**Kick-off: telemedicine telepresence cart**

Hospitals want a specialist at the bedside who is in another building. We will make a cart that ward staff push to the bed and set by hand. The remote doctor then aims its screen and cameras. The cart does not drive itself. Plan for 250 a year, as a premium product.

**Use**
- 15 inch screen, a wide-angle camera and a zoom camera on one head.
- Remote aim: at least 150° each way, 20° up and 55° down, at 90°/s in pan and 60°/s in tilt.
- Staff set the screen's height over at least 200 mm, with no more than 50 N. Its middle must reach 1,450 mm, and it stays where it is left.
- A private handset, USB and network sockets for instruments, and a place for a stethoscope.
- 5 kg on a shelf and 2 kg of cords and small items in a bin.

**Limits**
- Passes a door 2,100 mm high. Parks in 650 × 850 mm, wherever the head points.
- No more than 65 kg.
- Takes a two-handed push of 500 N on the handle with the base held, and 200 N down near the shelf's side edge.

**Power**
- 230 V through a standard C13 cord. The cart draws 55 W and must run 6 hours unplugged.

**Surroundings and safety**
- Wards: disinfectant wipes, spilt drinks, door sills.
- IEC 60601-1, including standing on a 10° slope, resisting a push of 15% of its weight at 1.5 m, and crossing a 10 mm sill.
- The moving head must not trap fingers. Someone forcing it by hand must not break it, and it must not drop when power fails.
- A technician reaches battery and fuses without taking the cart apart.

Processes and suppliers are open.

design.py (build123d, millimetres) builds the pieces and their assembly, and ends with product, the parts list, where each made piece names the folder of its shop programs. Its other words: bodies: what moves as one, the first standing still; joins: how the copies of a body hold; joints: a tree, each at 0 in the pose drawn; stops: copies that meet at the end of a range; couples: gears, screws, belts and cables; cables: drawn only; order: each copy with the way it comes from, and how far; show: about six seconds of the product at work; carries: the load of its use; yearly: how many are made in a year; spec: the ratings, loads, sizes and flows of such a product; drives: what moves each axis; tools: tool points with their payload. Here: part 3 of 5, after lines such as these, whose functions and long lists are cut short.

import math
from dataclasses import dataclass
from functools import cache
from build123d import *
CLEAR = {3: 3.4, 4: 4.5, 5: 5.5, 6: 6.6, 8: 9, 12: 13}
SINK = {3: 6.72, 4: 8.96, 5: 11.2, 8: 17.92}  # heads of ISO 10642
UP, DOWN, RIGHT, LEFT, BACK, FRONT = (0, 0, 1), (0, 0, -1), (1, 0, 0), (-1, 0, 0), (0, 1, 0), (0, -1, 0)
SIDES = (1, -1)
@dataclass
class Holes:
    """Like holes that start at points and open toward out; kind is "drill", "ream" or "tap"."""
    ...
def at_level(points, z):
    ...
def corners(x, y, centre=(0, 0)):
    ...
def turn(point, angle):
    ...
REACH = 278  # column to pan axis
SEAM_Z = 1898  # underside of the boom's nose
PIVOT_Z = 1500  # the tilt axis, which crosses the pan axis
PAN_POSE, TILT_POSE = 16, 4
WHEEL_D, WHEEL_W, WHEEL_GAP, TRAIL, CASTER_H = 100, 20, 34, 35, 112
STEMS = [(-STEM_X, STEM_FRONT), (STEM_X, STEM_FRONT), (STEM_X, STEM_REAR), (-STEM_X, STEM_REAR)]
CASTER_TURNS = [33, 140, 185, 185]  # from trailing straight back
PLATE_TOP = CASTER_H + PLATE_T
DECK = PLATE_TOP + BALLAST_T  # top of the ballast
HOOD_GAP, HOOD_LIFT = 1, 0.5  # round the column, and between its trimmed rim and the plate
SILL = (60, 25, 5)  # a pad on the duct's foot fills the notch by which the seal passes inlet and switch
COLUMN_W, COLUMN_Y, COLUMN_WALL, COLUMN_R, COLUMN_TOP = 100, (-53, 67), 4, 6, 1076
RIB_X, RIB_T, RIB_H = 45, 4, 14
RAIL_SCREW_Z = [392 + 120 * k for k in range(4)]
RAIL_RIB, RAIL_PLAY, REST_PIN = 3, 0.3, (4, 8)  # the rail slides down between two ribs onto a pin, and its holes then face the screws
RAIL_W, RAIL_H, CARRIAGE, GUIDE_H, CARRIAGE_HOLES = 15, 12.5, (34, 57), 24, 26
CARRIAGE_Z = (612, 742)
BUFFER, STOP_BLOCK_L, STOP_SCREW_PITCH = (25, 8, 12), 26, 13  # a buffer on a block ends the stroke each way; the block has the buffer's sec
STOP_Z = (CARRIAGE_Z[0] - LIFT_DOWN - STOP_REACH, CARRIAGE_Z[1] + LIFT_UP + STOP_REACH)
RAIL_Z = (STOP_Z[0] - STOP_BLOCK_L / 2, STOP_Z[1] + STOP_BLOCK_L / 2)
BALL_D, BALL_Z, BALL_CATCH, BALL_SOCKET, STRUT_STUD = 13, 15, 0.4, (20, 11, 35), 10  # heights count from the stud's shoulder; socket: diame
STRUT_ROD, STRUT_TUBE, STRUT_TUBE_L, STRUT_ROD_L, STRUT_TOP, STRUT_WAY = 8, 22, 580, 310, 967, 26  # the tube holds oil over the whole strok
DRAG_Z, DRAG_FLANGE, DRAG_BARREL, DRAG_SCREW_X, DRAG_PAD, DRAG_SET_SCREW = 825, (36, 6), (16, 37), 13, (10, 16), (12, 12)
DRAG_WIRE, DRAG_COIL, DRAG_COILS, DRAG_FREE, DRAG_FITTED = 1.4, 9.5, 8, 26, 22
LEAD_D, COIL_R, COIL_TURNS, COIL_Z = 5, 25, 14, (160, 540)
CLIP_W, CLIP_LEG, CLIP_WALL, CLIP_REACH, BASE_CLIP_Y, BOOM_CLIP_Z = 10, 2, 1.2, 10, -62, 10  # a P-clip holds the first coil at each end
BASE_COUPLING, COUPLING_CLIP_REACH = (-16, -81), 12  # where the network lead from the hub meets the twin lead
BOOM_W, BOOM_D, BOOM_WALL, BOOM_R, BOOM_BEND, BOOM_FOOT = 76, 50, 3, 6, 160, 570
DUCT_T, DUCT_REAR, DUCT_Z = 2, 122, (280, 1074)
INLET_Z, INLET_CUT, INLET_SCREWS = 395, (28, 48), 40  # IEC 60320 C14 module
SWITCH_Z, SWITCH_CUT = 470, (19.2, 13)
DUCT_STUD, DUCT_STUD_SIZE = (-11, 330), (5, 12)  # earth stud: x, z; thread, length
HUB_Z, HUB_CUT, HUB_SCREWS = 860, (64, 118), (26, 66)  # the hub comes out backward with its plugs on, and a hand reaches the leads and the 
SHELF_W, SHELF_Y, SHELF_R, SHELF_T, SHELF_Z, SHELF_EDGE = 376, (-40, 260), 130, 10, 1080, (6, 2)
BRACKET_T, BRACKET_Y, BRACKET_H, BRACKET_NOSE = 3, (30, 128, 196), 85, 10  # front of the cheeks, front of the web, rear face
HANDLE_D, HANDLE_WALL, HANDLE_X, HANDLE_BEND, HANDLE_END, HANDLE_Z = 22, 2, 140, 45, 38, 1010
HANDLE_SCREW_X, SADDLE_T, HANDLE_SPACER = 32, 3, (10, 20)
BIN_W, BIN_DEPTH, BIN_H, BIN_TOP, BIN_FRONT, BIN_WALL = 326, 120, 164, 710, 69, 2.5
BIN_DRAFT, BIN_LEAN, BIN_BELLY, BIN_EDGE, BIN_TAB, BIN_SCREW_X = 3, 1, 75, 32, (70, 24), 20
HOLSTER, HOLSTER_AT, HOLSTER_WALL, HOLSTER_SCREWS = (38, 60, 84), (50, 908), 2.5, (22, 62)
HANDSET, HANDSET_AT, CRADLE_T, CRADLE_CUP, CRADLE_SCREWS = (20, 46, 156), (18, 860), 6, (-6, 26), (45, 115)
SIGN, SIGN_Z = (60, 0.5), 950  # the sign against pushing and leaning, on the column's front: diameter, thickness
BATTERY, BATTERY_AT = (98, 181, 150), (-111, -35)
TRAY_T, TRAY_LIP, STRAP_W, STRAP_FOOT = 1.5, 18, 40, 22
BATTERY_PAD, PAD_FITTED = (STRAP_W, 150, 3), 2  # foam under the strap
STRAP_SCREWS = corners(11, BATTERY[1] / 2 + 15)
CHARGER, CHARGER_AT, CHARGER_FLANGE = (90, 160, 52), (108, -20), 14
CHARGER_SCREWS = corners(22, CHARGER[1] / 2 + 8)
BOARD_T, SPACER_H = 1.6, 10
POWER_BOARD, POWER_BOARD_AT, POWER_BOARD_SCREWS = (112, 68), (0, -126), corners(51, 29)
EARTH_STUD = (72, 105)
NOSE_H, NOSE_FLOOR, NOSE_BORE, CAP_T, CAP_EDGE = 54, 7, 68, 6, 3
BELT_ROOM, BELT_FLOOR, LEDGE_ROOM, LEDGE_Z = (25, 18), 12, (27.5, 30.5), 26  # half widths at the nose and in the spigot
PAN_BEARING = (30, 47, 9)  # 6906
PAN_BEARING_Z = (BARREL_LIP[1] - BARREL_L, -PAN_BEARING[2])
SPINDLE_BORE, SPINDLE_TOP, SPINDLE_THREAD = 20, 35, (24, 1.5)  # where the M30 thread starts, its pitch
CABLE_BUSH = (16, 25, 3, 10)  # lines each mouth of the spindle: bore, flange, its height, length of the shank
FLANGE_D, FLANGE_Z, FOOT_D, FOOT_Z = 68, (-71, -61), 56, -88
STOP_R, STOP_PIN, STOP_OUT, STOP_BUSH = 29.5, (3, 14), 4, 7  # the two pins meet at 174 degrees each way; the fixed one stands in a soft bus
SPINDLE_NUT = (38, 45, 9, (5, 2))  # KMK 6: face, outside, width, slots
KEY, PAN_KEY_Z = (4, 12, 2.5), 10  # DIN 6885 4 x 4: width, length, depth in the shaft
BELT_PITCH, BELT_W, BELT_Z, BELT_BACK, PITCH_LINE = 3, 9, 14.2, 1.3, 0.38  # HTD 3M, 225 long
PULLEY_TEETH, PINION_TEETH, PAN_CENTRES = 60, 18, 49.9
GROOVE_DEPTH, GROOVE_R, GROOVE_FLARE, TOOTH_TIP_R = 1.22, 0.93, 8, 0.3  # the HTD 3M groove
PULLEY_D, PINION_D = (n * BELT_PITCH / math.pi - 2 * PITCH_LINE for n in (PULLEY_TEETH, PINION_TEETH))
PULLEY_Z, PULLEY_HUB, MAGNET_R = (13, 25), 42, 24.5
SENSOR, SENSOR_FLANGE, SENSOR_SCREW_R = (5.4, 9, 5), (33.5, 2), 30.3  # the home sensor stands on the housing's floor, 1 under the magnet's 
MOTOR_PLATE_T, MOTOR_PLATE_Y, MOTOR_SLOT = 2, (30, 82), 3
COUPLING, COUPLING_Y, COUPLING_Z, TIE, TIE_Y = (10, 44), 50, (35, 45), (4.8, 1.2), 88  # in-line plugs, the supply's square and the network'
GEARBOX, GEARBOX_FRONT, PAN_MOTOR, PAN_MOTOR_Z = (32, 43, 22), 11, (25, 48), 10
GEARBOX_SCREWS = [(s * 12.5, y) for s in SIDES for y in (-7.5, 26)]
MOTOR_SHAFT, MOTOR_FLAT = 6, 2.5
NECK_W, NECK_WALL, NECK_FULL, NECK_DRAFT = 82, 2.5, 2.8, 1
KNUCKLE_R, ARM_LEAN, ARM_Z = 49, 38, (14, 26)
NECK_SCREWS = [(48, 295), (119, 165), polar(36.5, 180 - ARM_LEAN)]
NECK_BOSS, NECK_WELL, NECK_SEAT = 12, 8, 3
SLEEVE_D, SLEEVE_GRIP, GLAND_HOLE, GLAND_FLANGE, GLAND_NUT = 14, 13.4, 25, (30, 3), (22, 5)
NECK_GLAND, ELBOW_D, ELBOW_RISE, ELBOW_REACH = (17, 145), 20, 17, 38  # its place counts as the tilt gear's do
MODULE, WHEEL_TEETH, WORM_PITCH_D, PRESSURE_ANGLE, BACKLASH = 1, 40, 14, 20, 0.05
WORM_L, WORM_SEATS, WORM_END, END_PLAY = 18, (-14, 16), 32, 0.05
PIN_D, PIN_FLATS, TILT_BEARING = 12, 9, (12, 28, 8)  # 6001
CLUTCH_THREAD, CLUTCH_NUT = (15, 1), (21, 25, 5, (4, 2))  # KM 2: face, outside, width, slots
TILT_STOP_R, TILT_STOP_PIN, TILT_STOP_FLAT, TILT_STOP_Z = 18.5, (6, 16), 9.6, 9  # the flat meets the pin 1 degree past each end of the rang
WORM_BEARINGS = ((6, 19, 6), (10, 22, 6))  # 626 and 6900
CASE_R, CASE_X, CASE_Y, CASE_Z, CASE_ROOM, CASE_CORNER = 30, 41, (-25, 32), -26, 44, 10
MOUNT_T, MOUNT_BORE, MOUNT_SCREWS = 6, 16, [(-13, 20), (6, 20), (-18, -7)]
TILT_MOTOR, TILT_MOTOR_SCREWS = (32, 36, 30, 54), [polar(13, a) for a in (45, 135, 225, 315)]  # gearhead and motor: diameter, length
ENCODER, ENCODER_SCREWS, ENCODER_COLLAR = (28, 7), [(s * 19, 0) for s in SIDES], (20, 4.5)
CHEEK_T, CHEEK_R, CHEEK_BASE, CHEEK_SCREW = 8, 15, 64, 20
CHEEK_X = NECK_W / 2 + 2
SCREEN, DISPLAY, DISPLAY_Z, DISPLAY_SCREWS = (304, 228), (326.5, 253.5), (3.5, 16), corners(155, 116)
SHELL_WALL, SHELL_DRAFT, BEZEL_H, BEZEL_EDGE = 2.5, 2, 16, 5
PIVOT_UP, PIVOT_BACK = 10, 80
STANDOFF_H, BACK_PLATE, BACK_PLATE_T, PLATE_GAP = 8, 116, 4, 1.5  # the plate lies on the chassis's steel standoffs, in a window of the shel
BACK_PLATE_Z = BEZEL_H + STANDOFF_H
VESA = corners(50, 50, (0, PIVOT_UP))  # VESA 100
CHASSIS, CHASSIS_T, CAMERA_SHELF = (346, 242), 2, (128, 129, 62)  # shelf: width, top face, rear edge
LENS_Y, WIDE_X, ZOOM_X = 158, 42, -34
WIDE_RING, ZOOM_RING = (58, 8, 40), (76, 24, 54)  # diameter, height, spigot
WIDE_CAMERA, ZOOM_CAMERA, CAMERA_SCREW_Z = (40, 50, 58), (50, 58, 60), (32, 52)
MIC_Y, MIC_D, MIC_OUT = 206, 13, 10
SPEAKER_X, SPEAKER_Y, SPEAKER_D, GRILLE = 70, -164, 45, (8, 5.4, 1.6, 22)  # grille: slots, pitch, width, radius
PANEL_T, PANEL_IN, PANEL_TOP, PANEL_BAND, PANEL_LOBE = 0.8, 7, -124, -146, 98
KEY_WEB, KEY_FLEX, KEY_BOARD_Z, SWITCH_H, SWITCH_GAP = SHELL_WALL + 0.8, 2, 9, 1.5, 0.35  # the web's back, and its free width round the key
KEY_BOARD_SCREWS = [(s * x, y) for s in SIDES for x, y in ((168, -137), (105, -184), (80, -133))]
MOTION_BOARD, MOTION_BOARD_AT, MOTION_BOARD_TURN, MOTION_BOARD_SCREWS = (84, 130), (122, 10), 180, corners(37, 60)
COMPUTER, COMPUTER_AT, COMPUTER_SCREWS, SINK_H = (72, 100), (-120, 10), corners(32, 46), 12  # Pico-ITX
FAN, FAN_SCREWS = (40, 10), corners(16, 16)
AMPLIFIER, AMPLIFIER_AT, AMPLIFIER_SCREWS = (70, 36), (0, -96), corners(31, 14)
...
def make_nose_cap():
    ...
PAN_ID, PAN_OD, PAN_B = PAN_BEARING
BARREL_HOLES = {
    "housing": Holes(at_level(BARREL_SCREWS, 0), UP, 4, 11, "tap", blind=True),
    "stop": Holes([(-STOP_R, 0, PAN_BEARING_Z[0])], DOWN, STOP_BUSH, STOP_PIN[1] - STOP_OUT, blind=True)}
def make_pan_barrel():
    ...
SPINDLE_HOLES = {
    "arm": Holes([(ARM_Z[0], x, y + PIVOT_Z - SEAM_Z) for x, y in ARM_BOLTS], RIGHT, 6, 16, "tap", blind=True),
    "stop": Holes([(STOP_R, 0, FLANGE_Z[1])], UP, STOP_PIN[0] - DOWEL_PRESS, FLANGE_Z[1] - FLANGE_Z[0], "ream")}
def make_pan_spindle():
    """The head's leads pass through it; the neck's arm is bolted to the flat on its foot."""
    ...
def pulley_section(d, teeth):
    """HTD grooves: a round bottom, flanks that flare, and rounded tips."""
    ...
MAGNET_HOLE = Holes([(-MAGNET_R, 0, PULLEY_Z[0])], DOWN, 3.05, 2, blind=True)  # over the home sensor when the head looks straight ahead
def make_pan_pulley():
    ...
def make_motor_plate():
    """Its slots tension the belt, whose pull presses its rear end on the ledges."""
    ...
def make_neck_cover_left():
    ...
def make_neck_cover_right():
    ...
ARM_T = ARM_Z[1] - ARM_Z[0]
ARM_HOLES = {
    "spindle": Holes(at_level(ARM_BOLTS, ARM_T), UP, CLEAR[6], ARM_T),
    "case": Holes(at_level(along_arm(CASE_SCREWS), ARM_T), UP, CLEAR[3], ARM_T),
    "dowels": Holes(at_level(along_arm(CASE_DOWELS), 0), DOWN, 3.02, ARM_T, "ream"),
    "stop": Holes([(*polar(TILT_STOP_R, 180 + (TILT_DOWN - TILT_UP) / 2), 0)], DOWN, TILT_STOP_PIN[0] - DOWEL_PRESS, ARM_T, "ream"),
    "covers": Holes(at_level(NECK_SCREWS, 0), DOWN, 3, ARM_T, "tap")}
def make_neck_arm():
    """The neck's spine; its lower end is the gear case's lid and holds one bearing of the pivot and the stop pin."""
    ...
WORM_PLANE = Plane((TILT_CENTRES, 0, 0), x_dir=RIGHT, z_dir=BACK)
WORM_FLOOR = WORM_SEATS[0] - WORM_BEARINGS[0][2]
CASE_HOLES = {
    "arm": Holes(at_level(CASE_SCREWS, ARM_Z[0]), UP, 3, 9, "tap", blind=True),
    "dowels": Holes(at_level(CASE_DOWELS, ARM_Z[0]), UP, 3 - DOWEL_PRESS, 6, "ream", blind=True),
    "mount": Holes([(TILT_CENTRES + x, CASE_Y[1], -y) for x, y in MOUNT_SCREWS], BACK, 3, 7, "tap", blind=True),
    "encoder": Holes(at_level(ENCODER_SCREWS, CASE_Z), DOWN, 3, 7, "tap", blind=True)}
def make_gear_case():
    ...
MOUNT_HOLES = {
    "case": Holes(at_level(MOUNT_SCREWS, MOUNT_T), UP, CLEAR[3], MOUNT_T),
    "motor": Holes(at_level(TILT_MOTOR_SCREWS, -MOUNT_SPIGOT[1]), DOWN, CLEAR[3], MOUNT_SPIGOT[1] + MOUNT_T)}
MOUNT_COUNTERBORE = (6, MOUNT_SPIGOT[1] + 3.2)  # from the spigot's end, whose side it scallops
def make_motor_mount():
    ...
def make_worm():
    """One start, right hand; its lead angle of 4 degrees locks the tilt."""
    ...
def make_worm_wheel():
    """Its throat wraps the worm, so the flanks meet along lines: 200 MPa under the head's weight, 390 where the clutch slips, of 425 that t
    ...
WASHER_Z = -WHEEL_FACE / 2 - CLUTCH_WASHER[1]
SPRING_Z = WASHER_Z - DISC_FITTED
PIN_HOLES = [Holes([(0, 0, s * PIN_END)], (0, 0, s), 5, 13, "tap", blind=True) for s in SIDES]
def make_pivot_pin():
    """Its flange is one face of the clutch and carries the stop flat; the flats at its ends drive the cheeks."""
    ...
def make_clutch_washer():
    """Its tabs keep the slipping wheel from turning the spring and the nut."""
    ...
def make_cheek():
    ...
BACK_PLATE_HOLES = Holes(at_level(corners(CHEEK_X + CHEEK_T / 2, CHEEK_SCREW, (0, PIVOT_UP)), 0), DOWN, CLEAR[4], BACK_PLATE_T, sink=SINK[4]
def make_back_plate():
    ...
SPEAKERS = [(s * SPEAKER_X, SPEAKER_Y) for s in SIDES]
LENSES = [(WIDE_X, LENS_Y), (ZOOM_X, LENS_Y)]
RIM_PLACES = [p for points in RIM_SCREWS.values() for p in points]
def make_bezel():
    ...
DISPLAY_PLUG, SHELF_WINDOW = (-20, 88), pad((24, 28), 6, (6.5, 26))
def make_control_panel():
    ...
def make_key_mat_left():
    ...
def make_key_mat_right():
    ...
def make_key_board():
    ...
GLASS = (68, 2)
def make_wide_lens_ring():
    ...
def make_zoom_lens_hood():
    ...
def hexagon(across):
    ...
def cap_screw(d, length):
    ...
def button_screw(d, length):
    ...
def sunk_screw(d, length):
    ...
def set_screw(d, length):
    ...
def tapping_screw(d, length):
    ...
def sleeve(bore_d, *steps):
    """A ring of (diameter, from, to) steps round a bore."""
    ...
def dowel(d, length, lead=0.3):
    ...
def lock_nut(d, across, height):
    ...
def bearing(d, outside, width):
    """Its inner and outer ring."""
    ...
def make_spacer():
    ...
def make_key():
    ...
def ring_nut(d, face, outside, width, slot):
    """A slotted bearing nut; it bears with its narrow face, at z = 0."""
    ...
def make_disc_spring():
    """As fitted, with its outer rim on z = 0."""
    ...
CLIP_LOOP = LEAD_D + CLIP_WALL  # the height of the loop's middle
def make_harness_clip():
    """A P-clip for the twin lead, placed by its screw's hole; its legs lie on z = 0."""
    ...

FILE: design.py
def make_coupling_clip():
    """A P-clip for the coupling in the base, placed like the twin lead's."""
    loop = [(COUPLING_CLIP_REACH, CLIP_LOOP)]
    with BuildPart() as piece:
        block((-4.5, COUPLING_CLIP_REACH), span(CLIP_W), (0, CLIP_LEG))
        rod(COUPLING[0] + 2 * CLIP_WALL, span(CLIP_W), loop, Plane.XZ)
        rod(COUPLING[0], span(CLIP_W), loop, Plane.XZ, Mode.SUBTRACT)
        rod(CLEAR[3], (0, CLIP_LEG), mode=Mode.SUBTRACT)
    return piece.part


def gland_foot():
    """A gland's flange lies on z = 0, and its barb catches behind the wall."""
    (flange, height), shank = GLAND_FLANGE, GLAND_HOLE - 0.1
    turned([(SLEEVE_D + 5, -SHELL_WALL - 3), (shank - 1, -SHELL_WALL - 3), (GLAND_HOLE + 1, -SHELL_WALL), (shank, -SHELL_WALL), (shank, 0), (flange, 0), (flange, height - 1), (flange - 2, height),
            (SLEEVE_D, height), (SLEEVE_D, 0)])


def make_head_gland():
    nut = (GLAND_FLANGE[1], GLAND_FLANGE[1] + GLAND_NUT[1])
    with BuildPart() as piece:  # its two halves are drawn as one
        gland_foot()
        add(sleeve(SLEEVE_GRIP, (GLAND_NUT[0], *nut)))
    return piece.part


def make_neck_gland():
    nut = (ELBOW_REACH - GLAND_NUT[1], ELBOW_REACH)
    with BuildPart() as piece:  # its two halves are drawn as one
        gland_foot()
        with BuildLine(Plane.YZ) as path:
            FilletPolyline((0, 0), (0, ELBOW_RISE), (-nut[0], ELBOW_RISE), radius=ELBOW_RISE - 0.5)
        for d, mode in ((ELBOW_D, Mode.ADD), (SLEEVE_D + 0.2, Mode.SUBTRACT)):
            with BuildSketch():
                Circle(d / 2)
            sweep(path=path.line, mode=mode)
        rod(GLAND_NUT[0], nut, [(0, ELBOW_RISE)], Plane.XZ)
        rod(SLEEVE_GRIP, nut, [(0, ELBOW_RISE)], Plane.XZ, Mode.SUBTRACT)
    return piece.part


def make_cable_bush():
    """Its flange lies on z = 0."""
    inside, flange, height, length = CABLE_BUSH
    with BuildPart() as piece:
        turned([(inside, -length), (SPINDLE_BORE - 1, -length), (SPINDLE_BORE + 0.06, 1 - length), (SPINDLE_BORE + 0.06, 0), (flange, 0), (flange, height), (inside, height)])
        fillet(piece.edges().group_by(Axis.Z)[-1].sort_by(SortBy.RADIUS)[0], height)
    return piece.part


COUPLING_X, PAN_LEAD_X, CAN_Z = (GEARBOX[0] + COUPLING[0]) / 2, -(GEARBOX[0] + LEAD_D) / 2, LEDGE_Z + MOTOR_PLATE_T + PAN_MOTOR_Z


def make_network_coupling():
    """A plug and its socket, screwed together."""
    d, length = COUPLING
    return sleeve(0, (d - 3, 0, 3), (d, 3, 17), (d - 1, 17, 18), (d, 18, 26), (d - 1, 26, 27), (d, 27, length - 3), (d - 3, length - 3, length))


def make_supply_coupling():
    """A plug and its socket, latched together."""
    size, length = COUPLING
    with BuildPart() as piece:
        rod(size - 3, (0, length))
        prism(pad((size, size), 1), (2, length - 2))
        block((0, size / 2 + 2), span(4), (14, 28))
    return piece.part


def make_lead_tie():
    """Round the pan motor's can, both couplings and the motor's own lead."""
    half = COUPLING[0] / 2
    held = [(0, CAN_Z, PAN_MOTOR[0] / 2), (PAN_LEAD_X, CAN_Z, LEAD_D / 2), (COUPLING_X, COUPLING_Z[1], half), *[(COUPLING_X + half - 1, COUPLING_Z[0] + s * (half - 1), 1) for s in SIDES]]
    with BuildPart() as piece:  # its ratchet head isn't drawn
        prism(hull(held, TIE[1]), span(TIE[0]), Plane.XZ)
        prism(hull(held), span(TIE[0]), Plane.XZ, Mode.SUBTRACT)
    return piece.part


STEM_L, SWIVEL_TOP = 25, CASTER_H - 5


def make_caster_stem():
    with BuildPart() as piece:
        prism(hexagon(22), (SWIVEL_TOP, CASTER_H))
        rod(12, (70, CASTER_H + STEM_L))
    return piece.part


def make_caster_fork():
    width = WHEEL_GAP - 2
    with BuildPart() as piece:
        rod(WHEEL_D - 12, span(width), [(TRAIL, WHEEL_D / 2)], Plane.YZ)
        block(span(width), (-WHEEL_D, WHEEL_D), (0, 32), Mode.SUBTRACT)
        turned([(0, 50), (width - 1, 50), (width - 1, 92), (42, 100), (42, SWIVEL_TOP), (0, SWIVEL_TOP)])
        prism(rounded([(45, 88), (62, 78), (94, 66, 2), (97, 71, 2), (62, 94, 12)]), span(width - 4), Plane.YZ)  # the brake pedal is drawn as one with the fork
        rod(12.1, (69, SWIVEL_TOP), mode=Mode.SUBTRACT)
        rod(8.1, span(width), [(TRAIL, WHEEL_D / 2)], Plane.YZ, Mode.SUBTRACT)
    return piece.part


def make_caster_wheels():
    inner, outer = WHEEL_GAP / 2, WHEEL_GAP / 2 + WHEEL_W
    half = [(8, inner - 0.8), (16, inner - 0.8), (16, inner), (WHEEL_D, inner), (WHEEL_D, outer), (82, outer), (80, outer - 2), (76, outer - 2), (74, outer), (30, outer + 2), (0, outer + 2)]
    with BuildPart() as piece:
        turned([*[(d, -z) for d, z in half[::-1]], *half])
        fillet(piece.edges().filter_by(GeomType.CIRCLE).group_by(SortBy.RADIUS)[-1], 5)
    return piece.part


def unit(size, radius, z=0, *sockets):
    """The case of a bought unit, with sockets as (size, place, heights)."""
    with BuildPart() as piece:
        prism(pad(size[:2], radius), (z, z + size[2]))
        for plan, at, heights in sockets:
            prism(pad(plan, 0, at), heights)
    return piece.part


BATTERY_PLUG = (36, -70)
CHARGER_PLUGS = {"mains": (0, 62), "out": (0, -62)}


def make_battery():
    return unit(BATTERY, 6, 0, ((16, 24), BATTERY_PLUG, (BATTERY[2], BATTERY[2] + 6)))


def make_charger():
    with BuildPart() as piece:
        add(unit(CHARGER, 5, 0, *[((24, 14), at, (CHARGER[2], CHARGER[2] + 8)) for at in CHARGER_PLUGS.values()]))
        prism(pad((60, CHARGER[1] + 2 * CHARGER_FLANGE), 4), (0, 2))
        rod(CLEAR[4], (0, 2), CHARGER_SCREWS, mode=Mode.SUBTRACT)
        with Locations((0, 0, CHARGER[2])):
            with GridLocations(10, 0, 8, 1):
                Box(5, 90, 8, mode=Mode.SUBTRACT)
    return piece.part


def make_earth_lug():
    with BuildPart() as piece:
        add(sleeve(5.3, (10, 0, 1)))
        block(span(4), (-16, -4.5), (0, 1))
        block(span(4), (-16, -8), (0, 4))
    return piece.part


INLET_BODY, BOOT_WALL, BOOT_STRETCH = (INLET_CUT[0] - 0.6, INLET_CUT[1] - 0.6, 26), 2, 0.9
INLET_LEADS = {"mains": (-6, 0), "ballast": (6, -15), "duct": (11, -15)}  # where the leads leave its back


def make_inlet_boot():
    """Stretched over the inlet's back and its terminals; drawn at its free size."""
    width, height, depth = INLET_BODY
    inside = width - 2 * BOOT_STRETCH, height - 2 * BOOT_STRETCH
    with BuildPart() as piece:
        prism(pad([size + 2 * BOOT_WALL for size in inside], 2 + BOOT_WALL), (-depth - BOOT_WALL, -DUCT_T))
        prism(pad(inside, 2), (-depth, 0), mode=Mode.SUBTRACT)
        for at, d in zip(INLET_LEADS.values(), (6, 3, 3)):
            rod(d, (-depth - BOOT_WALL, 0), [at], mode=Mode.SUBTRACT)
    return piece.part

def make_inlet():
    """Panel face at z = 0, body below."""
    with BuildPart() as piece:
        prism(pad((INLET_SCREWS + 10, INLET_CUT[1] + 6), 5), (0, 3))
        prism(pad(INLET_BODY[:2], 2), (-INLET_BODY[2], 0))
        prism(pad((24, 16), 2, (0, -12)), (-14, 3), mode=Mode.SUBTRACT)
        prism(pad((22, 9), 1, (0, 4)), (3, 4))
        prism(pad((20, 10), 1, (0, 16)), (3, 6))
        rod(CLEAR[3], (0, 3), [(x, 0) for x, _ in INLET_NUTS], mode=Mode.SUBTRACT)
    return piece.part


def make_cord_connector():
    with BuildPart() as piece:
        prism(pad((24.08, 16.08), 2), (-14, 3))
        prism(pad((27, 19), 4), (3, 26))
    return piece.part


def make_main_switch():
    width, height = SWITCH_CUT
    with BuildPart() as piece:
        prism(pad((21, 15), 1), (0, 2))
        prism(rounded([(-8, 2), (8, 2), (8, 5), (0, 3), (-8, 3)]), span(10), Plane.XZ)
        prism(pad((width - 0.2, height - 0.3), 0.5), (-17, 0))
        prism(rounded([(-width / 2 - 0.4, -DUCT_T), (width / 2 + 0.4, -DUCT_T), (width / 2 - 0.2, -7), (0.2 - width / 2, -7)]), span(6), Plane.XZ)  # catches
    return piece.part


HUB_FLANGE, HUB_BODY, HUB_SOCKET = (80, 144, 3), (62, 66, 26), (14, 4, 12)
HUB_END, HUB_LEADS = HUB_CUT[1] / 2 - 1 - HUB_BODY[1], {"supply": 18, "handset": 0, "network": -18}  # its lower end, and the sockets there; their plugs lie behind the flange


def make_port_hub():
    """Panel face at z = 0, body below."""
    (width, height, depth), face = HUB_BODY, HUB_FLANGE[2]
    with BuildPart() as piece:
        prism(pad(HUB_FLANGE[:2], 5), (0, face))
        prism(pad((width, height), 4, (0, HUB_END + height / 2)), (-depth, 0))
        for x in HUB_LEADS.values():
            block(span(HUB_SOCKET[0], x), (HUB_END - HUB_SOCKET[1], HUB_END), span(HUB_SOCKET[2], -depth / 2))
        for size, at in (*[((12.5, 5.1), at) for at in corners(12, 7, (0, 38))], ((11.9, 9), (0, 10))):  # USB-A and RJ45 sockets
            prism(pad(size, 0, at), (face - 11, face), mode=Mode.SUBTRACT)
        rod(CLEAR[3], (0, face), corners(*HUB_SCREWS), mode=Mode.SUBTRACT)
    return piece.part


def make_handle_saddle():
    with BuildPart() as piece:
        rod(18, (0, SADDLE_T + HANDLE_D / 2))
        rod(HANDLE_D, span(HANDLE_D), [(0, SADDLE_T + HANDLE_D / 2)], Plane.YZ, Mode.SUBTRACT)
        rod(CLEAR[6], (0, HANDLE_D), mode=Mode.SUBTRACT)
    return piece.part


def make_cradle():
    with BuildPart() as piece:
        prism(pad((HANDSET[1], 130), 6, (0, 65)), (-CRADLE_T, 0), Plane.YZ)
        block((-CRADLE_T - HANDSET[0] - 2.5, 0), span(HANDSET[1] + 5), CRADLE_CUP)
        block((-CRADLE_T - HANDSET[0] - 0.3, -CRADLE_T), span(HANDSET[1] + 0.6), (0, CRADLE_CUP[1]), Mode.SUBTRACT)
        block((-CRADLE_T - HANDSET[0] - 3, -CRADLE_T - 3), span(12), CRADLE_CUP, Mode.SUBTRACT)  # slot for the cord
        bore(CRADLE_HOLES)
    return piece.part


CRADLE_HOLES = Holes([(-CRADLE_T, 0, z) for z in CRADLE_SCREWS], LEFT, CLEAR[4], CRADLE_T, sink=SINK[4])


def make_handset():
    depth, width, height = HANDSET
    with BuildPart() as piece:
        prism(pad((width, height), 12, (0, height / 2)), (-depth, 0), Plane.YZ)
        fillet(piece.faces().sort_by(Axis.X)[0].edges(), 7)
        prism(rounded([(1, 36), (-6, 46, 8), (-6, height - 46, 8), (1, height - 36)]), span(width), Plane.XZ, Mode.SUBTRACT)
    return piece.part


RAIL_TAPS = [Holes([(0, 0, z) for z in RAIL_SCREW_Z], FRONT, 5, 8, "tap"), Holes([(0, RAIL_H, z + dz) for z in STOP_Z for *_, dz in STOP_BLOCK_HOLES.points], BACK, 4, 8, "tap")]
CARRIAGE_TAPS = Holes([(x, GUIDE_H, z) for x, z in corners(CARRIAGE_HOLES / 2, CARRIAGE_HOLES / 2)], BACK, 4, 7, "tap")


def rail_section(grow=0):
    half = [(RAIL_W / 2, 0), (RAIL_W / 2, 6), (RAIL_W / 2 - 1.5, 7.5), (RAIL_W / 2 - 1.5, 9), (RAIL_W / 2, 10.5), (RAIL_W / 2, RAIL_H + grow)]
    return rounded([*[(x + grow, y) for x, y in half], *[(-x - grow, y) for x, y in half[::-1]]])


def make_rail():
    with BuildPart() as piece:
        prism(rail_section(), RAIL_Z)
        bore(*RAIL_TAPS)
    return piece.part


def make_carriage():
    with BuildPart() as piece:
        block(span(CARRIAGE[0]), (4.5, GUIDE_H), span(CARRIAGE[1]))
        prism(rail_section(0.04), span(CARRIAGE[1]), mode=Mode.SUBTRACT)
        bore(CARRIAGE_TAPS)
    return piece.part


def make_ball_stud():
    """Its shoulder lies on z = 0."""
    with BuildPart() as piece:
        rod(8, (-STRUT_STUD, 0))
        prism(hexagon(13), (0, 4))
        rod(7, (0, BALL_Z))
        with Locations((0, 0, BALL_Z)):
            Sphere(BALL_D / 2)
    return piece.part


BALL_SOCKET_TAP = Holes([(0, 0, BALL_SOCKET[2])], UP, 8, STRUT_STUD + 1, "tap")


def make_ball_socket():
    """It snaps over the ball, and the gas spring keeps it there."""
    (d, mouth, face), throat = BALL_SOCKET, BALL_D - 2 * BALL_CATCH
    with BuildPart() as piece:
        turned([(BALL_D + 1, mouth), (d - 3, mouth), (d, mouth + 1.5), (d, face), (0, face), (0, BALL_Z), (throat, BALL_Z), (throat, mouth + 1.2)])
        with Locations((0, 0, BALL_Z)):
            Sphere(BALL_D / 2 + 0.02, mode=Mode.SUBTRACT)
        bore(BALL_SOCKET_TAP)
    return piece.part


def make_gas_spring_rod():
    return sleeve(0, (STRUT_ROD, -STRUT_STUD, STRUT_ROD_L), (13, 0, 4))


def make_gas_spring_tube():
    with BuildPart() as piece:
        rod(STRUT_TUBE, (-STRUT_TUBE_L, 0))
        rod(8, (0, STRUT_STUD))
        rod(STRUT_ROD + 0.1, (-STRUT_TUBE_L, -6), mode=Mode.SUBTRACT)
    return piece.part


GEARBOX_TAPS = Holes(at_level(GEARBOX_SCREWS, 0), DOWN, 3, 6, "tap")
PAN_MOTOR_END = GEARBOX[1] - GEARBOX_FRONT + PAN_MOTOR[1]
TILT_MOTOR_TAPS = Holes(at_level(TILT_MOTOR_SCREWS, 0), DOWN, 3, 6, "tap")
TILT_MOTOR_L = TILT_MOTOR[1] + TILT_MOTOR[3]


def make_pan_motor():
    rear = GEARBOX[1] - GEARBOX_FRONT
    with BuildPart() as piece:
        prism(pad(GEARBOX[:2], 2, (0, rear - GEARBOX[1] / 2)), (0, GEARBOX[2]))
        rod(PAN_MOTOR[0], (-PAN_MOTOR_END, -rear - 0.2), [(0, PAN_MOTOR_Z)], Plane.XZ)
        rod(16, (-rear - 1, 1 - rear), [(0, PAN_MOTOR_Z)], Plane.XZ)
        rod(12, (-MOTOR_PLATE_T, 0))
        rod(MOTOR_SHAFT + 0.06, (-MOTOR_PLATE_T, 12), mode=Mode.SUBTRACT)
        bore(GEARBOX_TAPS)
    return piece.part


def make_tilt_motor():
    with BuildPart() as piece:
        rod(TILT_MOTOR[0], (0, TILT_MOTOR[1]))
        rod(TILT_MOTOR[2], (0, TILT_MOTOR_L))
        rod(MOUNT_BORE - 0.04, (-2, 0))
        rod(MOTOR_SHAFT + 0.06, (-2, 12), mode=Mode.SUBTRACT)
        bore(TILT_MOTOR_TAPS)
    return piece.part


def make_motor_shaft():
    with BuildPart() as piece:
        rod(MOTOR_SHAFT, (-3, 12))
        prism(d_shape(MOTOR_SHAFT, MOTOR_FLAT), (-15, -3))
    return piece.part


PINION_TAP = Holes([(PINION_D / 2, 0, BELT_W / 2)], RIGHT, 3, PINION_D / 2 - MOTOR_FLAT, "tap")


def make_pan_pinion():
    with BuildPart() as piece:
        prism(pulley_section(PINION_D, PINION_TEETH), (0, BELT_W + 0.4))
        for z in ((-0.8, 0), (BELT_W + 0.4, BELT_W + 1.2)):
            rod(PINION_D + 4, z)
        rod(MOTOR_SHAFT + 0.02, (-1, BELT_W + 2), mode=Mode.SUBTRACT)
        bore(PINION_TAP)
    return piece.part


def make_pan_belt():
    """Its teeth are drawn on the free runs."""
    wheels = (0, 0, PULLEY_D / 2), (0, PAN_CENTRES, PINION_D / 2)
    slant = math.degrees(math.asin((PULLEY_D - PINION_D) / 2 / PAN_CENTRES))
    teeth = [turn((PULLEY_D / 2 - GROOVE_DEPTH + GROOVE_R, BELT_PITCH * k), slant) for k in range(4, 14)]
    with BuildPart() as piece:
        prism(link(*wheels, BELT_BACK), (0, BELT_W))
        prism(link(*wheels), (0, BELT_W), mode=Mode.SUBTRACT)
        rod(2 * GROOVE_R - 0.12, (0, BELT_W), [(s * x, y) for x, y in teeth for s in SIDES])
    return piece.part


def make_home_sensor():
    """Placed by the pan axis; the housing's bore keeps its flange from turning."""
    length, width, height = SENSOR
    with BuildPart() as piece:
        block(span(length, -MAGNET_R), span(width), (0, height))
        block((-SENSOR_FLANGE[0], -MAGNET_R), span(width), (0, SENSOR_FLANGE[1]))
        rod(CLEAR[3], (0, height), [(-SENSOR_SCREW_R, 0)], mode=Mode.SUBTRACT)
    return piece.part


def make_encoder():
    with BuildPart() as piece:
        rod(ENCODER[0], (0, ENCODER[1]))
        prism(link(*[(*p, 4) for p in ENCODER_SCREWS]), (0, 2))
        rod(16.2, (0, ENCODER[1]), mode=Mode.SUBTRACT)
        rod(CLEAR[3], (0, 2), ENCODER_SCREWS, mode=Mode.SUBTRACT)
    return piece.part


COLLAR_TAP = Holes([(0, -ENCODER_COLLAR[0] / 2, ENCODER[1] + 0.2 + ENCODER_COLLAR[1] / 2)], FRONT, 3, (ENCODER_COLLAR[0] - PIN_D) / 2, "tap")


def make_encoder_hub():
    with BuildPart() as piece:
        rod(16, (0.5, ENCODER[1] + 0.2))
        rod(ENCODER_COLLAR[0], span(ENCODER_COLLAR[1], COLLAR_TAP.points[0][2]))
        rod(PIN_D + 0.03, (0, 2 * ENCODER[1]), mode=Mode.SUBTRACT)
        rod(3, (0, ENCODER_COLLAR[0]), [COLLAR_TAP.points[0][::2]], Plane.XZ, Mode.SUBTRACT)
    return piece.part


DISPLAY_TAPS = Holes(at_level(DISPLAY_SCREWS, DISPLAY_Z[1]), UP, 3, 6, "tap")


def make_display():
    with BuildPart() as piece:
        prism(pad(DISPLAY, 2), DISPLAY_Z)
        prism(pad((30, 8), 0, DISPLAY_PLUG), (DISPLAY_Z[1], DISPLAY_Z[1] + 4))
        bore(DISPLAY_TAPS)
    return piece.part


CAMERA_TAPS = Holes([(0, CAMERA_SHELF[1] - LENS_Y, z) for z in CAMERA_SCREW_Z], FRONT, 3, 6, "tap")
CAMERA_FRONT = SHELL_WALL + 1.5


def camera(size, lens, reach):
    floor = CAMERA_SHELF[1] - LENS_Y
    with BuildPart() as piece:
        prism(pad(size[:2], 3, (0, floor + size[1] / 2)), (CAMERA_FRONT, CAMERA_FRONT + size[2]))
        turned([(0, CAMERA_FRONT), (lens, CAMERA_FRONT), (lens, -reach), (lens - 4, -reach), (lens - 6, 2 - reach), (lens / 2, 0.8 - reach), (0, 0.4 - reach)])
        bore(CAMERA_TAPS)
    return piece.part


def make_speaker():
    with BuildPart() as piece:
        turned([(0, 5), (12, 6), (SPEAKER_D - 7, 0), (SPEAKER_D, 0), (SPEAKER_D, 4), (26, 12), (26, 20), (0, 20)])
    return piece.part


def make_microphone():
    with BuildPart() as piece:
        turned([(0, 1 - MIC_OUT), (MIC_D - 4, 1 - MIC_OUT), (MIC_D - 3, -MIC_OUT), (MIC_D - 2, -MIC_OUT), (MIC_D - 2, -2), (MIC_D + 3, -2), (MIC_D + 3, 0), (MIC_D, 0), (MIC_D, 12), (0, 12)])
    return piece.part


SINK_TOP, SOCKET_H = BOARD_T + SINK_H, BOARD_T + 6
FAN_TAPS = Holes(at_level(FAN_SCREWS, SINK_TOP), UP, 3, 8, "tap")


def make_computer():
    with BuildPart() as piece:
        add(bare_board(pad(COMPUTER, 2), COMPUTER_SCREWS))
        prism(pad((60, 70), 0), (BOARD_T, SINK_TOP))
        with Locations((0, 0, SINK_TOP)):
            with GridLocations(4, 0, 7, 1), Locations((0, 0, 0)):
                Box(2.2, 70, 18, mode=Mode.SUBTRACT)
        for s in SIDES:
            prism(pad((52, 8), 0, (0, s * 44)), (BOARD_T, SOCKET_H))
        bore(FAN_TAPS)
    return piece.part


def make_fan():
    size, height = FAN
    with BuildPart() as piece:
        prism(pad((size, size), 4), (0, height))
        rod(size - 2, (0, height), mode=Mode.SUBTRACT)
        rod(18, (0, height - 1))
        with Locations((0, 0, height / 2)), PolarLocations(13.8, 7):
            Box(11, 9, 0.8, rotation=(40, 0, 0))
        rod(CLEAR[3], (0, height), FAN_SCREWS, mode=Mode.SUBTRACT)
    return piece.part


def make_amplifier():
    with BuildPart() as piece:
        add(bare_board(pad(AMPLIFIER, 2), AMPLIFIER_SCREWS))
        for size, at in (((20, 14), (0, 0)), ((24, 6), (0, 14)), ((44, 6), (0, -14))):
            prism(pad(size, 0, at), (BOARD_T, SOCKET_H))
    return piece.part


# ---- Where the links and units lie

FLIP, DECK_AT = Rot(0, 180, 0), Pos(0, 0, DECK)
PLATE_AT, BALLAST_AT, HOOD_AT = Pos(0, 0, CASTER_H), Pos(0, 0, PLATE_TOP), Pos(0, 0, PLATE_TOP + HOOD_LIFT)
CASTERS = [Pos(stem) * Rot(0, 0, angle) for stem, angle in zip(STEMS, CASTER_TURNS)]
AXLE = Pos(0, TRAIL, WHEEL_D / 2) * Rot(0, 90, 0)
TRAY_AT, CHARGER_PLACE, POWER_AT = DECK_AT * Pos(BATTERY_AT), DECK_AT * Pos(CHARGER_AT), DECK_AT * Pos(*POWER_BOARD_AT, SPACER_H)
BOOM_AT, RAIL_AT, COLLAR_AT, SHELF_AT = Pos(0, 0, BOOM_FOOT), Pos(0, -BOOM_D / 2 - GUIDE_H), Pos(0, 0, COLUMN_TOP), Pos(0, 0, SHELF_Z)
CLIPS = [BALLAST_AT * Pos(BALLAST_HOLES["clips"].points[0]), BOOM_AT * Pos(BOOM_HOLES["clip"].other_end().points[0]) * Rot(90, 0, 0)]
COUPLING_CLIP_AT, BASE_COUPLING_AT = BALLAST_AT * Pos(BALLAST_HOLES["clips"].points[1]) * Rot(0, 0, -90), DECK_AT * Pos(*BASE_COUPLING, CLIP_LOOP)
STOP_BLOCKS = [RAIL_AT * Pos(0, RAIL_H, z) for z in STOP_Z]
BALLS = [PLATE_AT, Pos(0, 0, STRUT_TOP + BALL_SOCKET[2]) * FLIP]
DRAG_AT = Plane((0, COLUMN_Y[1], DRAG_Z), x_dir=LEFT, z_dir=BACK).location
DRAG_PAD_AT = DRAG_AT * Pos(0, 0, BOOM_D / 2 - COLUMN_Y[1])
DUCT_BACK = Plane((0, DUCT_REAR, 0), x_dir=LEFT, z_dir=BACK).location  # its y is the height above the floor
DUCT_INSIDE = Plane((0, DUCT_REAR - DUCT_T, 0), x_dir=RIGHT, z_dir=FRONT).location
DUCT_STUD_AT = DUCT_INSIDE * Pos(DUCT_STUD)
HANDLE_AT = Pos(0, BRACKET_Y[2] + SADDLE_T + HANDLE_D / 2, HANDLE_Z)
BIN_AT = Pos(0, DUCT_REAR, BIN_TOP) * Rot(-BIN_LEAN, 0, 0)
MAINS_PLUG, PLUG_AT = (22, 30, 38), BIN_AT * Pos(67, 8, BIN_WALL - BIN_H)
HOLSTER_PLACE, CRADLE_AT = Pos(COLUMN_W / 2, *HOLSTER_AT), Pos(-COLUMN_W / 2, *HANDSET_AT)
SIGN_AT = Plane((0, COLUMN_Y[0], SIGN_Z), x_dir=RIGHT, z_dir=FRONT).location
PAN = Pos(0, -REACH, SEAM_Z)
SPINDLE = PAN * Rot(0, 0, PAN_POSE)
MOTOR_PLATE_AT = PAN * Pos(0, 0, LEDGE_Z)
PAN_MOTOR_AT = MOTOR_PLATE_AT * Pos(0, PAN_CENTRES, MOTOR_PLATE_T)
PINION_AT = PAN * Pos(0, PAN_CENTRES, BELT_Z - 0.2)
NECK = SPINDLE * Pos(0, 0, PIVOT_Z - SEAM_Z)
SIDE = NECK * Plane.YZ.location
ARM_AT = SIDE * Pos(0, 0, ARM_Z[0])
GEAR = SIDE * Rot(0, 0, -ARM_LEAN)
WORM_AXIS = GEAR * WORM_PLANE.location
MOUNT_AT = WORM_AXIS * Pos(0, 0, CASE_Y[1])
TILT_MOTOR_AT = MOUNT_AT * Pos(0, 0, MOUNT_T)
ENCODER_AT = GEAR * Pos(0, 0, CASE_Z) * Rot(180, 0, 0)
PIVOT = SIDE * Rot(0, 0, TILT_POSE)
WORM_PHASE = 180 - (ARM_LEAN + TILT_POSE) * WHEEL_TEETH  # puts a groove of the worm on a tooth of the wheel
HEAD = NECK * Rot(TILT_POSE, 0, 0) * Plane((0, -PIVOT_BACK, -PIVOT_UP), x_dir=LEFT, z_dir=BACK).location
CHASSIS_AT, BACK_PLATE_AT = HEAD * Pos(0, 0, BEZEL_H), HEAD * Pos(0, 0, BACK_PLATE_Z)
BOARDS_AT = CHASSIS_AT * Pos(0, 0, STANDOFF_H)
MOTION_AT = BOARDS_AT * Pos(MOTION_BOARD_AT) * Rot(0, 0, MOTION_BOARD_TURN)


def laid(frame, points, z=0):
    return [frame * Pos(x, y, z) for x, y, *_ in points]


def seated(frame, holes, lift=0):
    return [frame * place for place in holes.places(lift)]


if __name__ == "__main__":
    stem, fork, wheels, carriage, motor_shaft, cheek = make_caster_stem(), make_caster_fork(), make_caster_wheels(), make_carriage(), make_motor_shaft(), make_cheek()
    hood_block, spacer, speaker, earth_lug = make_hood_block(), make_spacer(), make_speaker(), make_earth_lug()
    stop_block, network_coupling, clinch_m3 = make_stop_block(), make_network_coupling(), sleeve(3, (CLINCH_HOLE[3], -0.9, 0), (6.3, 0, 1.5))
    pan_bearing, pivot_bearing, foot_bearing, top_bearing = (bearing(*size) for size in (PAN_BEARING, TILT_BEARING, *WORM_BEARINGS))
    m3x6, m3x8, m4x8, m4x10, m5x10, m5x12, m6x16 = (button_screw(*size) for size in ((3, 6), (3, 8), (4, 8), (4, 10), (5, 10), (5, 12), (6, 16)))
    pivot_seats = [GEAR * Pos(0, 0, z) for z in (-ARM_Z[0] - TILT_BEARING[2], ARM_Z[0])]
    assembly = Compound(children=[
        PLATE_AT * make_base_plate(),  # Base plate-1
        *[place * stem for place in CASTERS],  # Caster stem
        *[place * fork for place in CASTERS],  # Caster fork
        *[place * AXLE * wheels for place in CASTERS],  # Caster wheels
        *[place * lock_nut(12, 18, 14.4) for place in laid(BALLAST_AT, STEMS)],  # Caster nut
        BALLAST_AT * make_ballast(),  # Ballast-1
        *[place * cap_screw(8, 30) for place in seated(BALLAST_AT, BALLAST_HOLES["bolts"])],  # Ballast screw
        DECK_AT * make_column(),  # Column-1
        *[place * cap_screw(8, 55) for place in seated(PLATE_AT, PLATE_HOLES["column"])],  # Column bolt
        *[place * dowel(*REST_PIN) for place in seated(DECK_AT, COLUMN_HOLES["rest"], -REST_PIN[1])],  # Rest pin
        TRAY_AT * make_battery_tray(),  # Battery tray-1
        TRAY_AT * Pos(0, 0, TRAY_T) * make_battery(),  # Battery-1
        TRAY_AT * Pos(0, 0, TRAY_T) * make_battery_strap(),  # Battery strap-1
        TRAY_AT * Pos(0, 0, TRAY_T + BATTERY[2] + PAD_FITTED) * FLIP * unit(BATTERY_PAD, 1),  # Battery pad-1
        *[place * m5x12 for place in laid(TRAY_AT, STRAP_SCREWS, 2 * TRAY_T)],  # Strap screw
        CHARGER_PLACE * make_charger(),  # Charger-1
        *[place * m4x10 for place in laid(CHARGER_PLACE, CHARGER_SCREWS, 2)],  # Charger screw
        *[place * spacer for place in laid(POWER_AT, POWER_BOARD_SCREWS, -SPACER_H)],  # Board spacer
        POWER_AT * make_power_board(),  # Power board-1
        *[place * m3x6 for place in laid(POWER_AT, POWER_BOARD_SCREWS, BOARD_T)],  # Power board screw
        DECK_AT * Pos(EARTH_STUD) * Rot(0, 0, -90) * earth_lug,  # Earth lug-1
        DECK_AT * Pos(*EARTH_STUD, 1) * sleeve(5.3, (10, 0, 0.6)),  # Earth washer-1
        DECK_AT * Pos(*EARTH_STUD, 1.6) * m5x10,  # Earth screw-1
        HOOD_AT * make_hood(),  # Hood-1
        HOOD_AT * make_hood_seal(),  # Hood seal-1
        *[BALLAST_AT * place * hood_block for place in HOOD_BLOCKS],  # Hood block
        *[place * sleeve(5, (6, -10, 0)) for place in seated(BALLAST_AT, PLATE_HOLES["hood"])],  # Hood insert
        *[place * cap_screw(5, 20) for place in seated(PLATE_AT, PLATE_HOLES["hood"])],  # Hood screw
        Pos(0, DUCT_REAR, DUCT_Z[0]) * make_duct(),  # Duct-1
        DUCT_BACK * Pos(0, DUCT_Z[0] + SILL[1] / 2) * unit(SILL, 1),  # Duct sill-1
        *[place * m4x8 for side in ("right", "left") for place in seated(DECK_AT, COLUMN_HOLES["duct " + side], DUCT_T)],  # Duct screw
        *[place * clinch_m3 for place in laid(DUCT_INSIDE, INLET_NUTS)],  # Inlet nut
        *[place * sleeve(4, (CLINCH_HOLE[4], -0.9, 0), (7.9, 0, 2)) for place in laid(DUCT_INSIDE, BIN_NUTS)],  # Bin nut
        DUCT_STUD_AT * Pos(0, 0, -DUCT_T) * sleeve(0, (DUCT_STUD_SIZE[0], 0, DUCT_STUD_SIZE[1])),  # Earth stud-1
        DUCT_STUD_AT * Rot(0, 0, 180) * earth_lug,  # Earth lug-2
        DUCT_STUD_AT * Pos(0, 0, 1) * lock_nut(5, 8, 6.2),  # Earth nut-1
        DUCT_BACK * Pos(0, INLET_Z) * make_inlet(),  # Mains inlet-1
        DUCT_BACK * Pos(0, INLET_Z) * make_inlet_boot(),  # Inlet boot-1
        *[place * m3x8 for place in laid(DUCT_BACK, INLET_NUTS, 3)],  # Inlet screw
        DUCT_BACK * Pos(0, INLET_Z - 12) * make_cord_connector(),  # Cord connector-1
        DUCT_BACK * Pos(0, SWITCH_Z) * make_main_switch(),  # Main switch-1
        *[place * clinch_m3 for place in laid(DUCT_INSIDE, HUB_NUTS)],  # Hub nut
        DUCT_BACK * Pos(0, HUB_Z) * make_port_hub(),  # Port hub-1
        *[place * m3x8 for place in laid(DUCT_BACK, HUB_NUTS, HUB_FLANGE[2])],  # Hub screw
        Pos(-RIB_X, *JACK_AT) * Rot(0, -90, 0) * sleeve(3, (JACK_HOLE + 3, -1.5, 0), (JACK_HOLE, 0, DUCT_T), (JACK_HOLE + 3, DUCT_T, DUCT_T + 1.5)),  # Handset grommet-1
        BOOM_AT * make_boom(),  # Boom-1
        COLLAR_AT * make_collar(),  # Collar-1
        *[place * sunk_screw(8, 30) for place in seated(COLLAR_AT, COLLAR_HOLES)],  # Collar screw
        RAIL_AT * make_rail(),  # Guide rail-1
        *[RAIL_AT * Pos(0, 0, z) * carriage for z in CARRIAGE_Z],  # Carriage
        *[place * stop_block for place in STOP_BLOCKS],  # Stop block
        *[place * sunk_screw(4, 14) for at in STOP_BLOCKS for place in seated(at, STOP_BLOCK_HOLES)],  # Stop screw
        *[place * Pos(0, BUFFER[1] / 2, s * (STOP_BLOCK_L + BUFFER[2]) / 2) * unit(BUFFER, 1, -BUFFER[2] / 2) for place, s in zip(STOP_BLOCKS, SIDES)],  # Buffer
        *[place * sunk_screw(5, 10) for place in seated(DECK_AT, COLUMN_HOLES["rail"])],  # Rail screw
        *[place * cap_screw(4, 8) for place in seated(BOOM_AT, BOOM_HOLES["carriage"])],  # Carriage screw
        BOOM_AT * Pos(0, 0, STRUT_BLOCK_Z) * make_strut_block(),  # Strut block-1
        *[place * make_harness_clip() for place in CLIPS],  # Harness clip
        COUPLING_CLIP_AT * make_coupling_clip(),  # Coupling clip-1
        *[place * Pos(0, 0, CLIP_LEG) * m3x6 for place in (*CLIPS, COUPLING_CLIP_AT)],  # Clip screw
        BASE_COUPLING_AT * Rot(0, 90, 0) * Pos(0, 0, -COUPLING[1] / 2) * network_coupling,  # Network coupling-1
        *[place * m6x16 for place in seated(BOOM_AT, BOOM_HOLES["strut"])],  # Strut screw
        Pos(0, 0, STRUT_TOP) * make_gas_spring_tube(),  # Gas spring tube-1
        PLATE_AT * Pos(0, 0, BALL_SOCKET[2]) * make_gas_spring_rod(),  # Gas spring rod-1
        *[place * make_ball_stud() for place in BALLS],  # Ball stud
        *[place * make_ball_socket() for place in BALLS],  # Ball socket
        PLATE_AT * make_strut_foot(),  # Strut foot-1
        *[place * m6x16 for place in seated(PLATE_AT, STRUT_FOOT_HOLES["plate"])],  # Foot screw
        DRAG_AT * make_drag_body(),  # Drag body-1
        *[place * m4x10 for place in seated(DRAG_AT, DRAG_HOLES["column"])],  # Drag screw
        DRAG_PAD_AT * make_drag_pad(),  # Drag pad-1
        DRAG_PAD_AT * Pos(0, 0, DRAG_PAD[1]) * make_drag_spring(),  # Drag spring-1
        DRAG_PAD_AT * Pos(0, 0, DRAG_PAD[1] + DRAG_FITTED + DRAG_SET_SCREW[1]) * set_screw(*DRAG_SET_SCREW),  # Drag set screw-1
        SHELF_AT * make_shelf_bracket(),  # Shelf bracket-1
        *[place * m5x10 for side in ("right", "left") for place in seated(DECK_AT, COLUMN_HOLES["bracket " + side], BRACKET_T)],  # Bracket screw
        SHELF_AT * make_shelf(),  # Shelf-1
        *[place * sleeve(4, (5, -6, 0)) for place in seated(SHELF_AT, SHELF_HOLES)],  # Shelf insert
        *[place * m4x8 for place in seated(SHELF_AT, SHELF_HOLES, BRACKET_T)],  # Shelf screw
        *[Pos(x, BRACKET_Y[2], HANDLE_Z) * Rot(-90, 0, 0) * make_handle_saddle() for x, _ in HANDLE_NUTS],  # Handle saddle
        HANDLE_AT * make_handle(),  # Handle-1
        *[place * sleeve(6.4, (HANDLE_SPACER[0], 0, HANDLE_SPACER[1])) for place in seated(HANDLE_AT, HANDLE_HOLES, -SPACER_FOOT)],  # Handle spacer
        *[place * button_screw(6, 35) for place in seated(HANDLE_AT, HANDLE_HOLES, HANDLE_SPACER[1] - SPACER_FOOT)],  # Handle screw
        *[Pos(x, BRACKET_Y[2] - BRACKET_T, HANDLE_Z) * Rot(90, 0, 0) * sleeve(6, (CLINCH_HOLE[6], -0.9, 0), (11.1, 0, 4.1)) for x, _ in HANDLE_NUTS],  # Handle nut

        *[HANDLE_AT * Pos(s * HANDLE_X, HANDLE_TIP) * Rot(90, 0, 0) * sleeve(0, (HANDLE_D - 2 * HANDLE_WALL + 0.5, -12, 0), (HANDLE_D, 0, 5)) for s in SIDES],  # Handle plug
        BIN_AT * make_bin(),  # Bin-1
        *[place * m4x10 for place in seated(BIN_AT, BIN_HOLES)],  # Bin screw
        PLUG_AT * unit(MAINS_PLUG, 6),  # Mains plug-1
        HOLSTER_PLACE * make_holster(),  # Holster-1
        *[place * m4x8 for place in seated(DECK_AT, COLUMN_HOLES["holster"], HOLSTER_WALL)],  # Holster screw
        CRADLE_AT * make_cradle(),  # Handset cradle-1
        *[place * sunk_screw(4, 12) for place in seated(CRADLE_AT, CRADLE_HOLES)],  # Cradle screw
        CRADLE_AT * Pos(-CRADLE_T, 0) * make_handset(),  # Handset-1
        SIGN_AT * sleeve(0, (SIGN[0], 0, SIGN[1])),  # Warning sign-1
        PAN * make_pan_housing(),  # Pan housing-1
        *[place * m4x10 for place in seated(BOOM_AT, BOOM_HOLES["tip"])],  # Tip screw
        PAN * Pos(0, 0, NOSE_H) * make_nose_cap(),  # Nose cap-1
        *[place * sunk_screw(3, 12) for place in seated(PAN * Pos(0, 0, NOSE_H), CAP_HOLES)],  # Cap screw
        PAN * make_pan_barrel(),  # Pan barrel-1
        *[place * cap_screw(4, 16) for place in seated(PAN, HOUSING_HOLES["barrel"])],  # Barrel screw
        *[PAN * Pos(0, 0, z) * pan_bearing[0] for z in PAN_BEARING_Z],  # Pan bearing inner
        *[PAN * Pos(0, 0, z) * pan_bearing[1] for z in PAN_BEARING_Z],  # Pan bearing outer
        *[place * dowel(*STOP_PIN) for place in seated(PAN, BARREL_HOLES["stop"], STOP_OUT - STOP_PIN[1]) + seated(SPINDLE, SPINDLE_HOLES["stop"], STOP_OUT - STOP_PIN[1])],  # Stop pin
        *[place * sleeve(STOP_PIN[0] - 0.06, (STOP_BUSH + 0.1, STOP_OUT - STOP_PIN[1], 0)) for place in seated(PAN, BARREL_HOLES["stop"])],  # Stop bush
        SPINDLE * make_pan_spindle(),  # Pan spindle-1
        *[SPINDLE * place * make_cable_bush() for place in (Pos(0, 0, SPINDLE_TOP), Pos(0, 0, FOOT_Z) * FLIP)],  # Cable bush
        SPINDLE * Pos(PAN_ID / 2 - KEY[2], 0, PAN_KEY_Z) * make_key(),  # Key-1
        SPINDLE * make_pan_pulley(),  # Pan pulley-1
        *[place * dowel(3, 2, 0.15) for place in seated(SPINDLE, MAGNET_HOLE, -2)],  # Home magnet
        SPINDLE * Pos(0, 0, PULLEY_Z[1]) * ring_nut(PAN_ID, *SPINDLE_NUT),  # Spindle nut-1
        MOTOR_PLATE_AT * make_motor_plate(),  # Motor plate-1
        *[place * m4x10 for place in seated(PAN, HOUSING_HOLES["plate"], MOTOR_PLATE_T)],  # Plate screw
        PAN_MOTOR_AT * make_pan_motor(),  # Pan motor-1
        PAN_MOTOR_AT * motor_shaft,  # Pan motor shaft-1
        *[place * m3x6 for place in seated(PAN_MOTOR_AT, GEARBOX_TAPS, MOTOR_PLATE_T)],  # Pan motor screw
        PINION_AT * make_pan_pinion(),  # Pan pinion-1
        *[place * set_screw(3, 4) for place in seated(PINION_AT, PINION_TAP, 4 - PINION_TAP.depth)],  # Pinion set screw
        PAN * Pos(0, 0, BELT_Z) * make_pan_belt(),  # Pan belt-1
        PAN * Pos(0, 0, NOSE_FLOOR) * make_home_sensor(),  # Home sensor-1
        *[place * m3x8 for place in seated(PAN, HOUSING_HOLES["sensor"].other_end(), SENSOR_FLANGE[1])],  # Sensor screw
        PAN * Pos(COUPLING_X, COUPLING_Y, COUPLING_Z[0]) * Rot(-90, 0, 0) * make_supply_coupling(),  # Supply coupling-1
        PAN * Pos(COUPLING_X, COUPLING_Y, COUPLING_Z[1]) * Rot(-90, 0, 0) * network_coupling,  # Network coupling-2
        PAN * Pos(0, TIE_Y) * make_lead_tie(),  # Lead tie-1
        ARM_AT * make_neck_arm(),  # Neck arm-1
        *[place * dowel(*TILT_STOP_PIN) for place in seated(ARM_AT, ARM_HOLES["stop"], ARM_Z[0] - TILT_STOP_Z - 0.5 - TILT_STOP_PIN[1])],  # Tilt stop pin
        *[place * cap_screw(6, 25) for place in seated(ARM_AT, ARM_HOLES["spindle"])],  # Arm bolt
        GEAR * make_gear_case(),  # Gear case-1
        *[place * cap_screw(3, 20) for place in seated(ARM_AT, ARM_HOLES["case"])],  # Case screw
        *[place * dowel(3, 12) for place in seated(GEAR, CASE_HOLES["dowels"], -6)],  # Case dowel
        *[place * pivot_bearing[0] for place in pivot_seats],  # Pivot bearing inner
        *[place * pivot_bearing[1] for place in pivot_seats],  # Pivot bearing outer
        WORM_AXIS * Rot(0, 0, WORM_PHASE) * make_worm(),  # Worm-1
        WORM_AXIS * Pos(0, 0, WORM_FLOOR) * foot_bearing[0],  # Worm foot bearing inner-1
        WORM_AXIS * Pos(0, 0, WORM_FLOOR) * foot_bearing[1],  # Worm foot bearing outer-1
        WORM_AXIS * Pos(0, 0, WORM_SEATS[1]) * top_bearing[0],  # Worm top bearing inner-1
        WORM_AXIS * Pos(0, 0, WORM_SEATS[1]) * top_bearing[1],  # Worm top bearing outer-1
        MOUNT_AT * make_motor_mount(),  # Motor mount-1
        *[place * cap_screw(3, 12) for place in seated(MOUNT_AT, MOUNT_HOLES["case"])],  # Mount screw
        TILT_MOTOR_AT * make_tilt_motor(),  # Tilt motor-1
        TILT_MOTOR_AT * Rot(0, 0, WORM_PHASE) * motor_shaft,  # Tilt motor shaft-1
        *[place * cap_screw(3, 8) for place in seated(MOUNT_AT, MOUNT_HOLES["motor"], -MOUNT_COUNTERBORE[1])],  # Tilt motor screw
        PIVOT * make_pivot_pin(),  # Pivot pin-1
        PIVOT * make_worm_wheel(),  # Worm wheel-1
        PIVOT * Pos(0, 0, WASHER_Z) * make_clutch_washer(),  # Clutch washer-1
        PIVOT * Pos(0, 0, WASHER_Z) * FLIP * make_disc_spring(),  # Clutch spring-1
        PIVOT * Pos(0, 0, SPRING_Z) * FLIP * ring_nut(CLUTCH_THREAD[0], *CLUTCH_NUT),  # Clutch nut-1
        ENCODER_AT * make_encoder(),  # Tilt encoder-1
        ENCODER_AT * make_encoder_hub(),  # Tilt encoder hub-1
        *[place * set_screw(3, 4) for place in seated(ENCODER_AT, COLLAR_TAP)],  # Encoder set screw
        *[place * m3x8 for place in laid(ENCODER_AT, ENCODER_SCREWS, 2)],  # Encoder screw
        SIDE * make_neck_cover_left(),  # Neck cover left-1
        GEAR * Pos(*NECK_GLAND, -NECK_W / 2) * FLIP * make_neck_gland(),  # Neck gland-1
        SIDE * make_neck_cover_right(),  # Neck cover right-1
        *[place * m3x8 for place in seated(ARM_AT, ARM_HOLES["covers"], NECK_SEAT) + laid(ARM_AT, NECK_SCREWS, ARM_T + NECK_SEAT)],  # Cover screw
        *[PIVOT * Pos(0, 0, z) * cheek for z in (CHEEK_X, -CHEEK_X - CHEEK_T)],  # Cheek
        *[place * sleeve(5.3, (15, 0, 1.2)) for holes in PIN_HOLES for place in seated(PIVOT, holes, 0.3)],  # Pivot washer
        *[place * m5x12 for holes in PIN_HOLES for place in seated(PIVOT, holes, 1.5)],  # Pivot screw
        BACK_PLATE_AT * make_back_plate(),  # Back plate-1
        *[place * sunk_screw(4, 12) for place in seated(BACK_PLATE_AT, BACK_PLATE_HOLES)],  # Cheek screw
        *[place * m4x10 for place in laid(BACK_PLATE_AT, VESA, BACK_PLATE_T)],  # Head screw
        HEAD * make_bezel(),  # Bezel-1
        *[place * sleeve(3, (4, -6, 0)) for place in laid(HEAD, RIM_PLACES, BEZEL_H)],  # Rim insert
        HEAD * Pos(0, 0, -PANEL_T) * make_control_panel(),  # Control panel-1
        HEAD * make_key_mat_left(),  # Key mat left-1
        HEAD * make_key_mat_right(),  # Key mat right-1
        HEAD * Pos(0, 0, KEY_BOARD_Z + BOARD_T) * FLIP * make_key_board(),  # Key board-1
        *[place * tapping_screw(2.2, 6.5) for place in laid(HEAD, KEY_BOARD_SCREWS, KEY_BOARD_Z + BOARD_T)],  # Key board screw
        *[place * speaker for place in laid(HEAD, SPEAKERS, SHELL_WALL)],  # Speaker
        HEAD * Pos(0, MIC_Y) * make_microphone(),  # Microphone-1
        HEAD * Pos(LENSES[0]) * FLIP * make_wide_lens_ring(),  # Wide lens ring-1
        HEAD * Pos(LENSES[1]) * FLIP * make_zoom_lens_hood(),  # Zoom lens hood-1
        HEAD * Pos(LENSES[1]) * FLIP * sleeve(0, (GLASS[0], ZOOM_RING[1] - 3, ZOOM_RING[1] - 3 + GLASS[1])),  # Zoom window-1
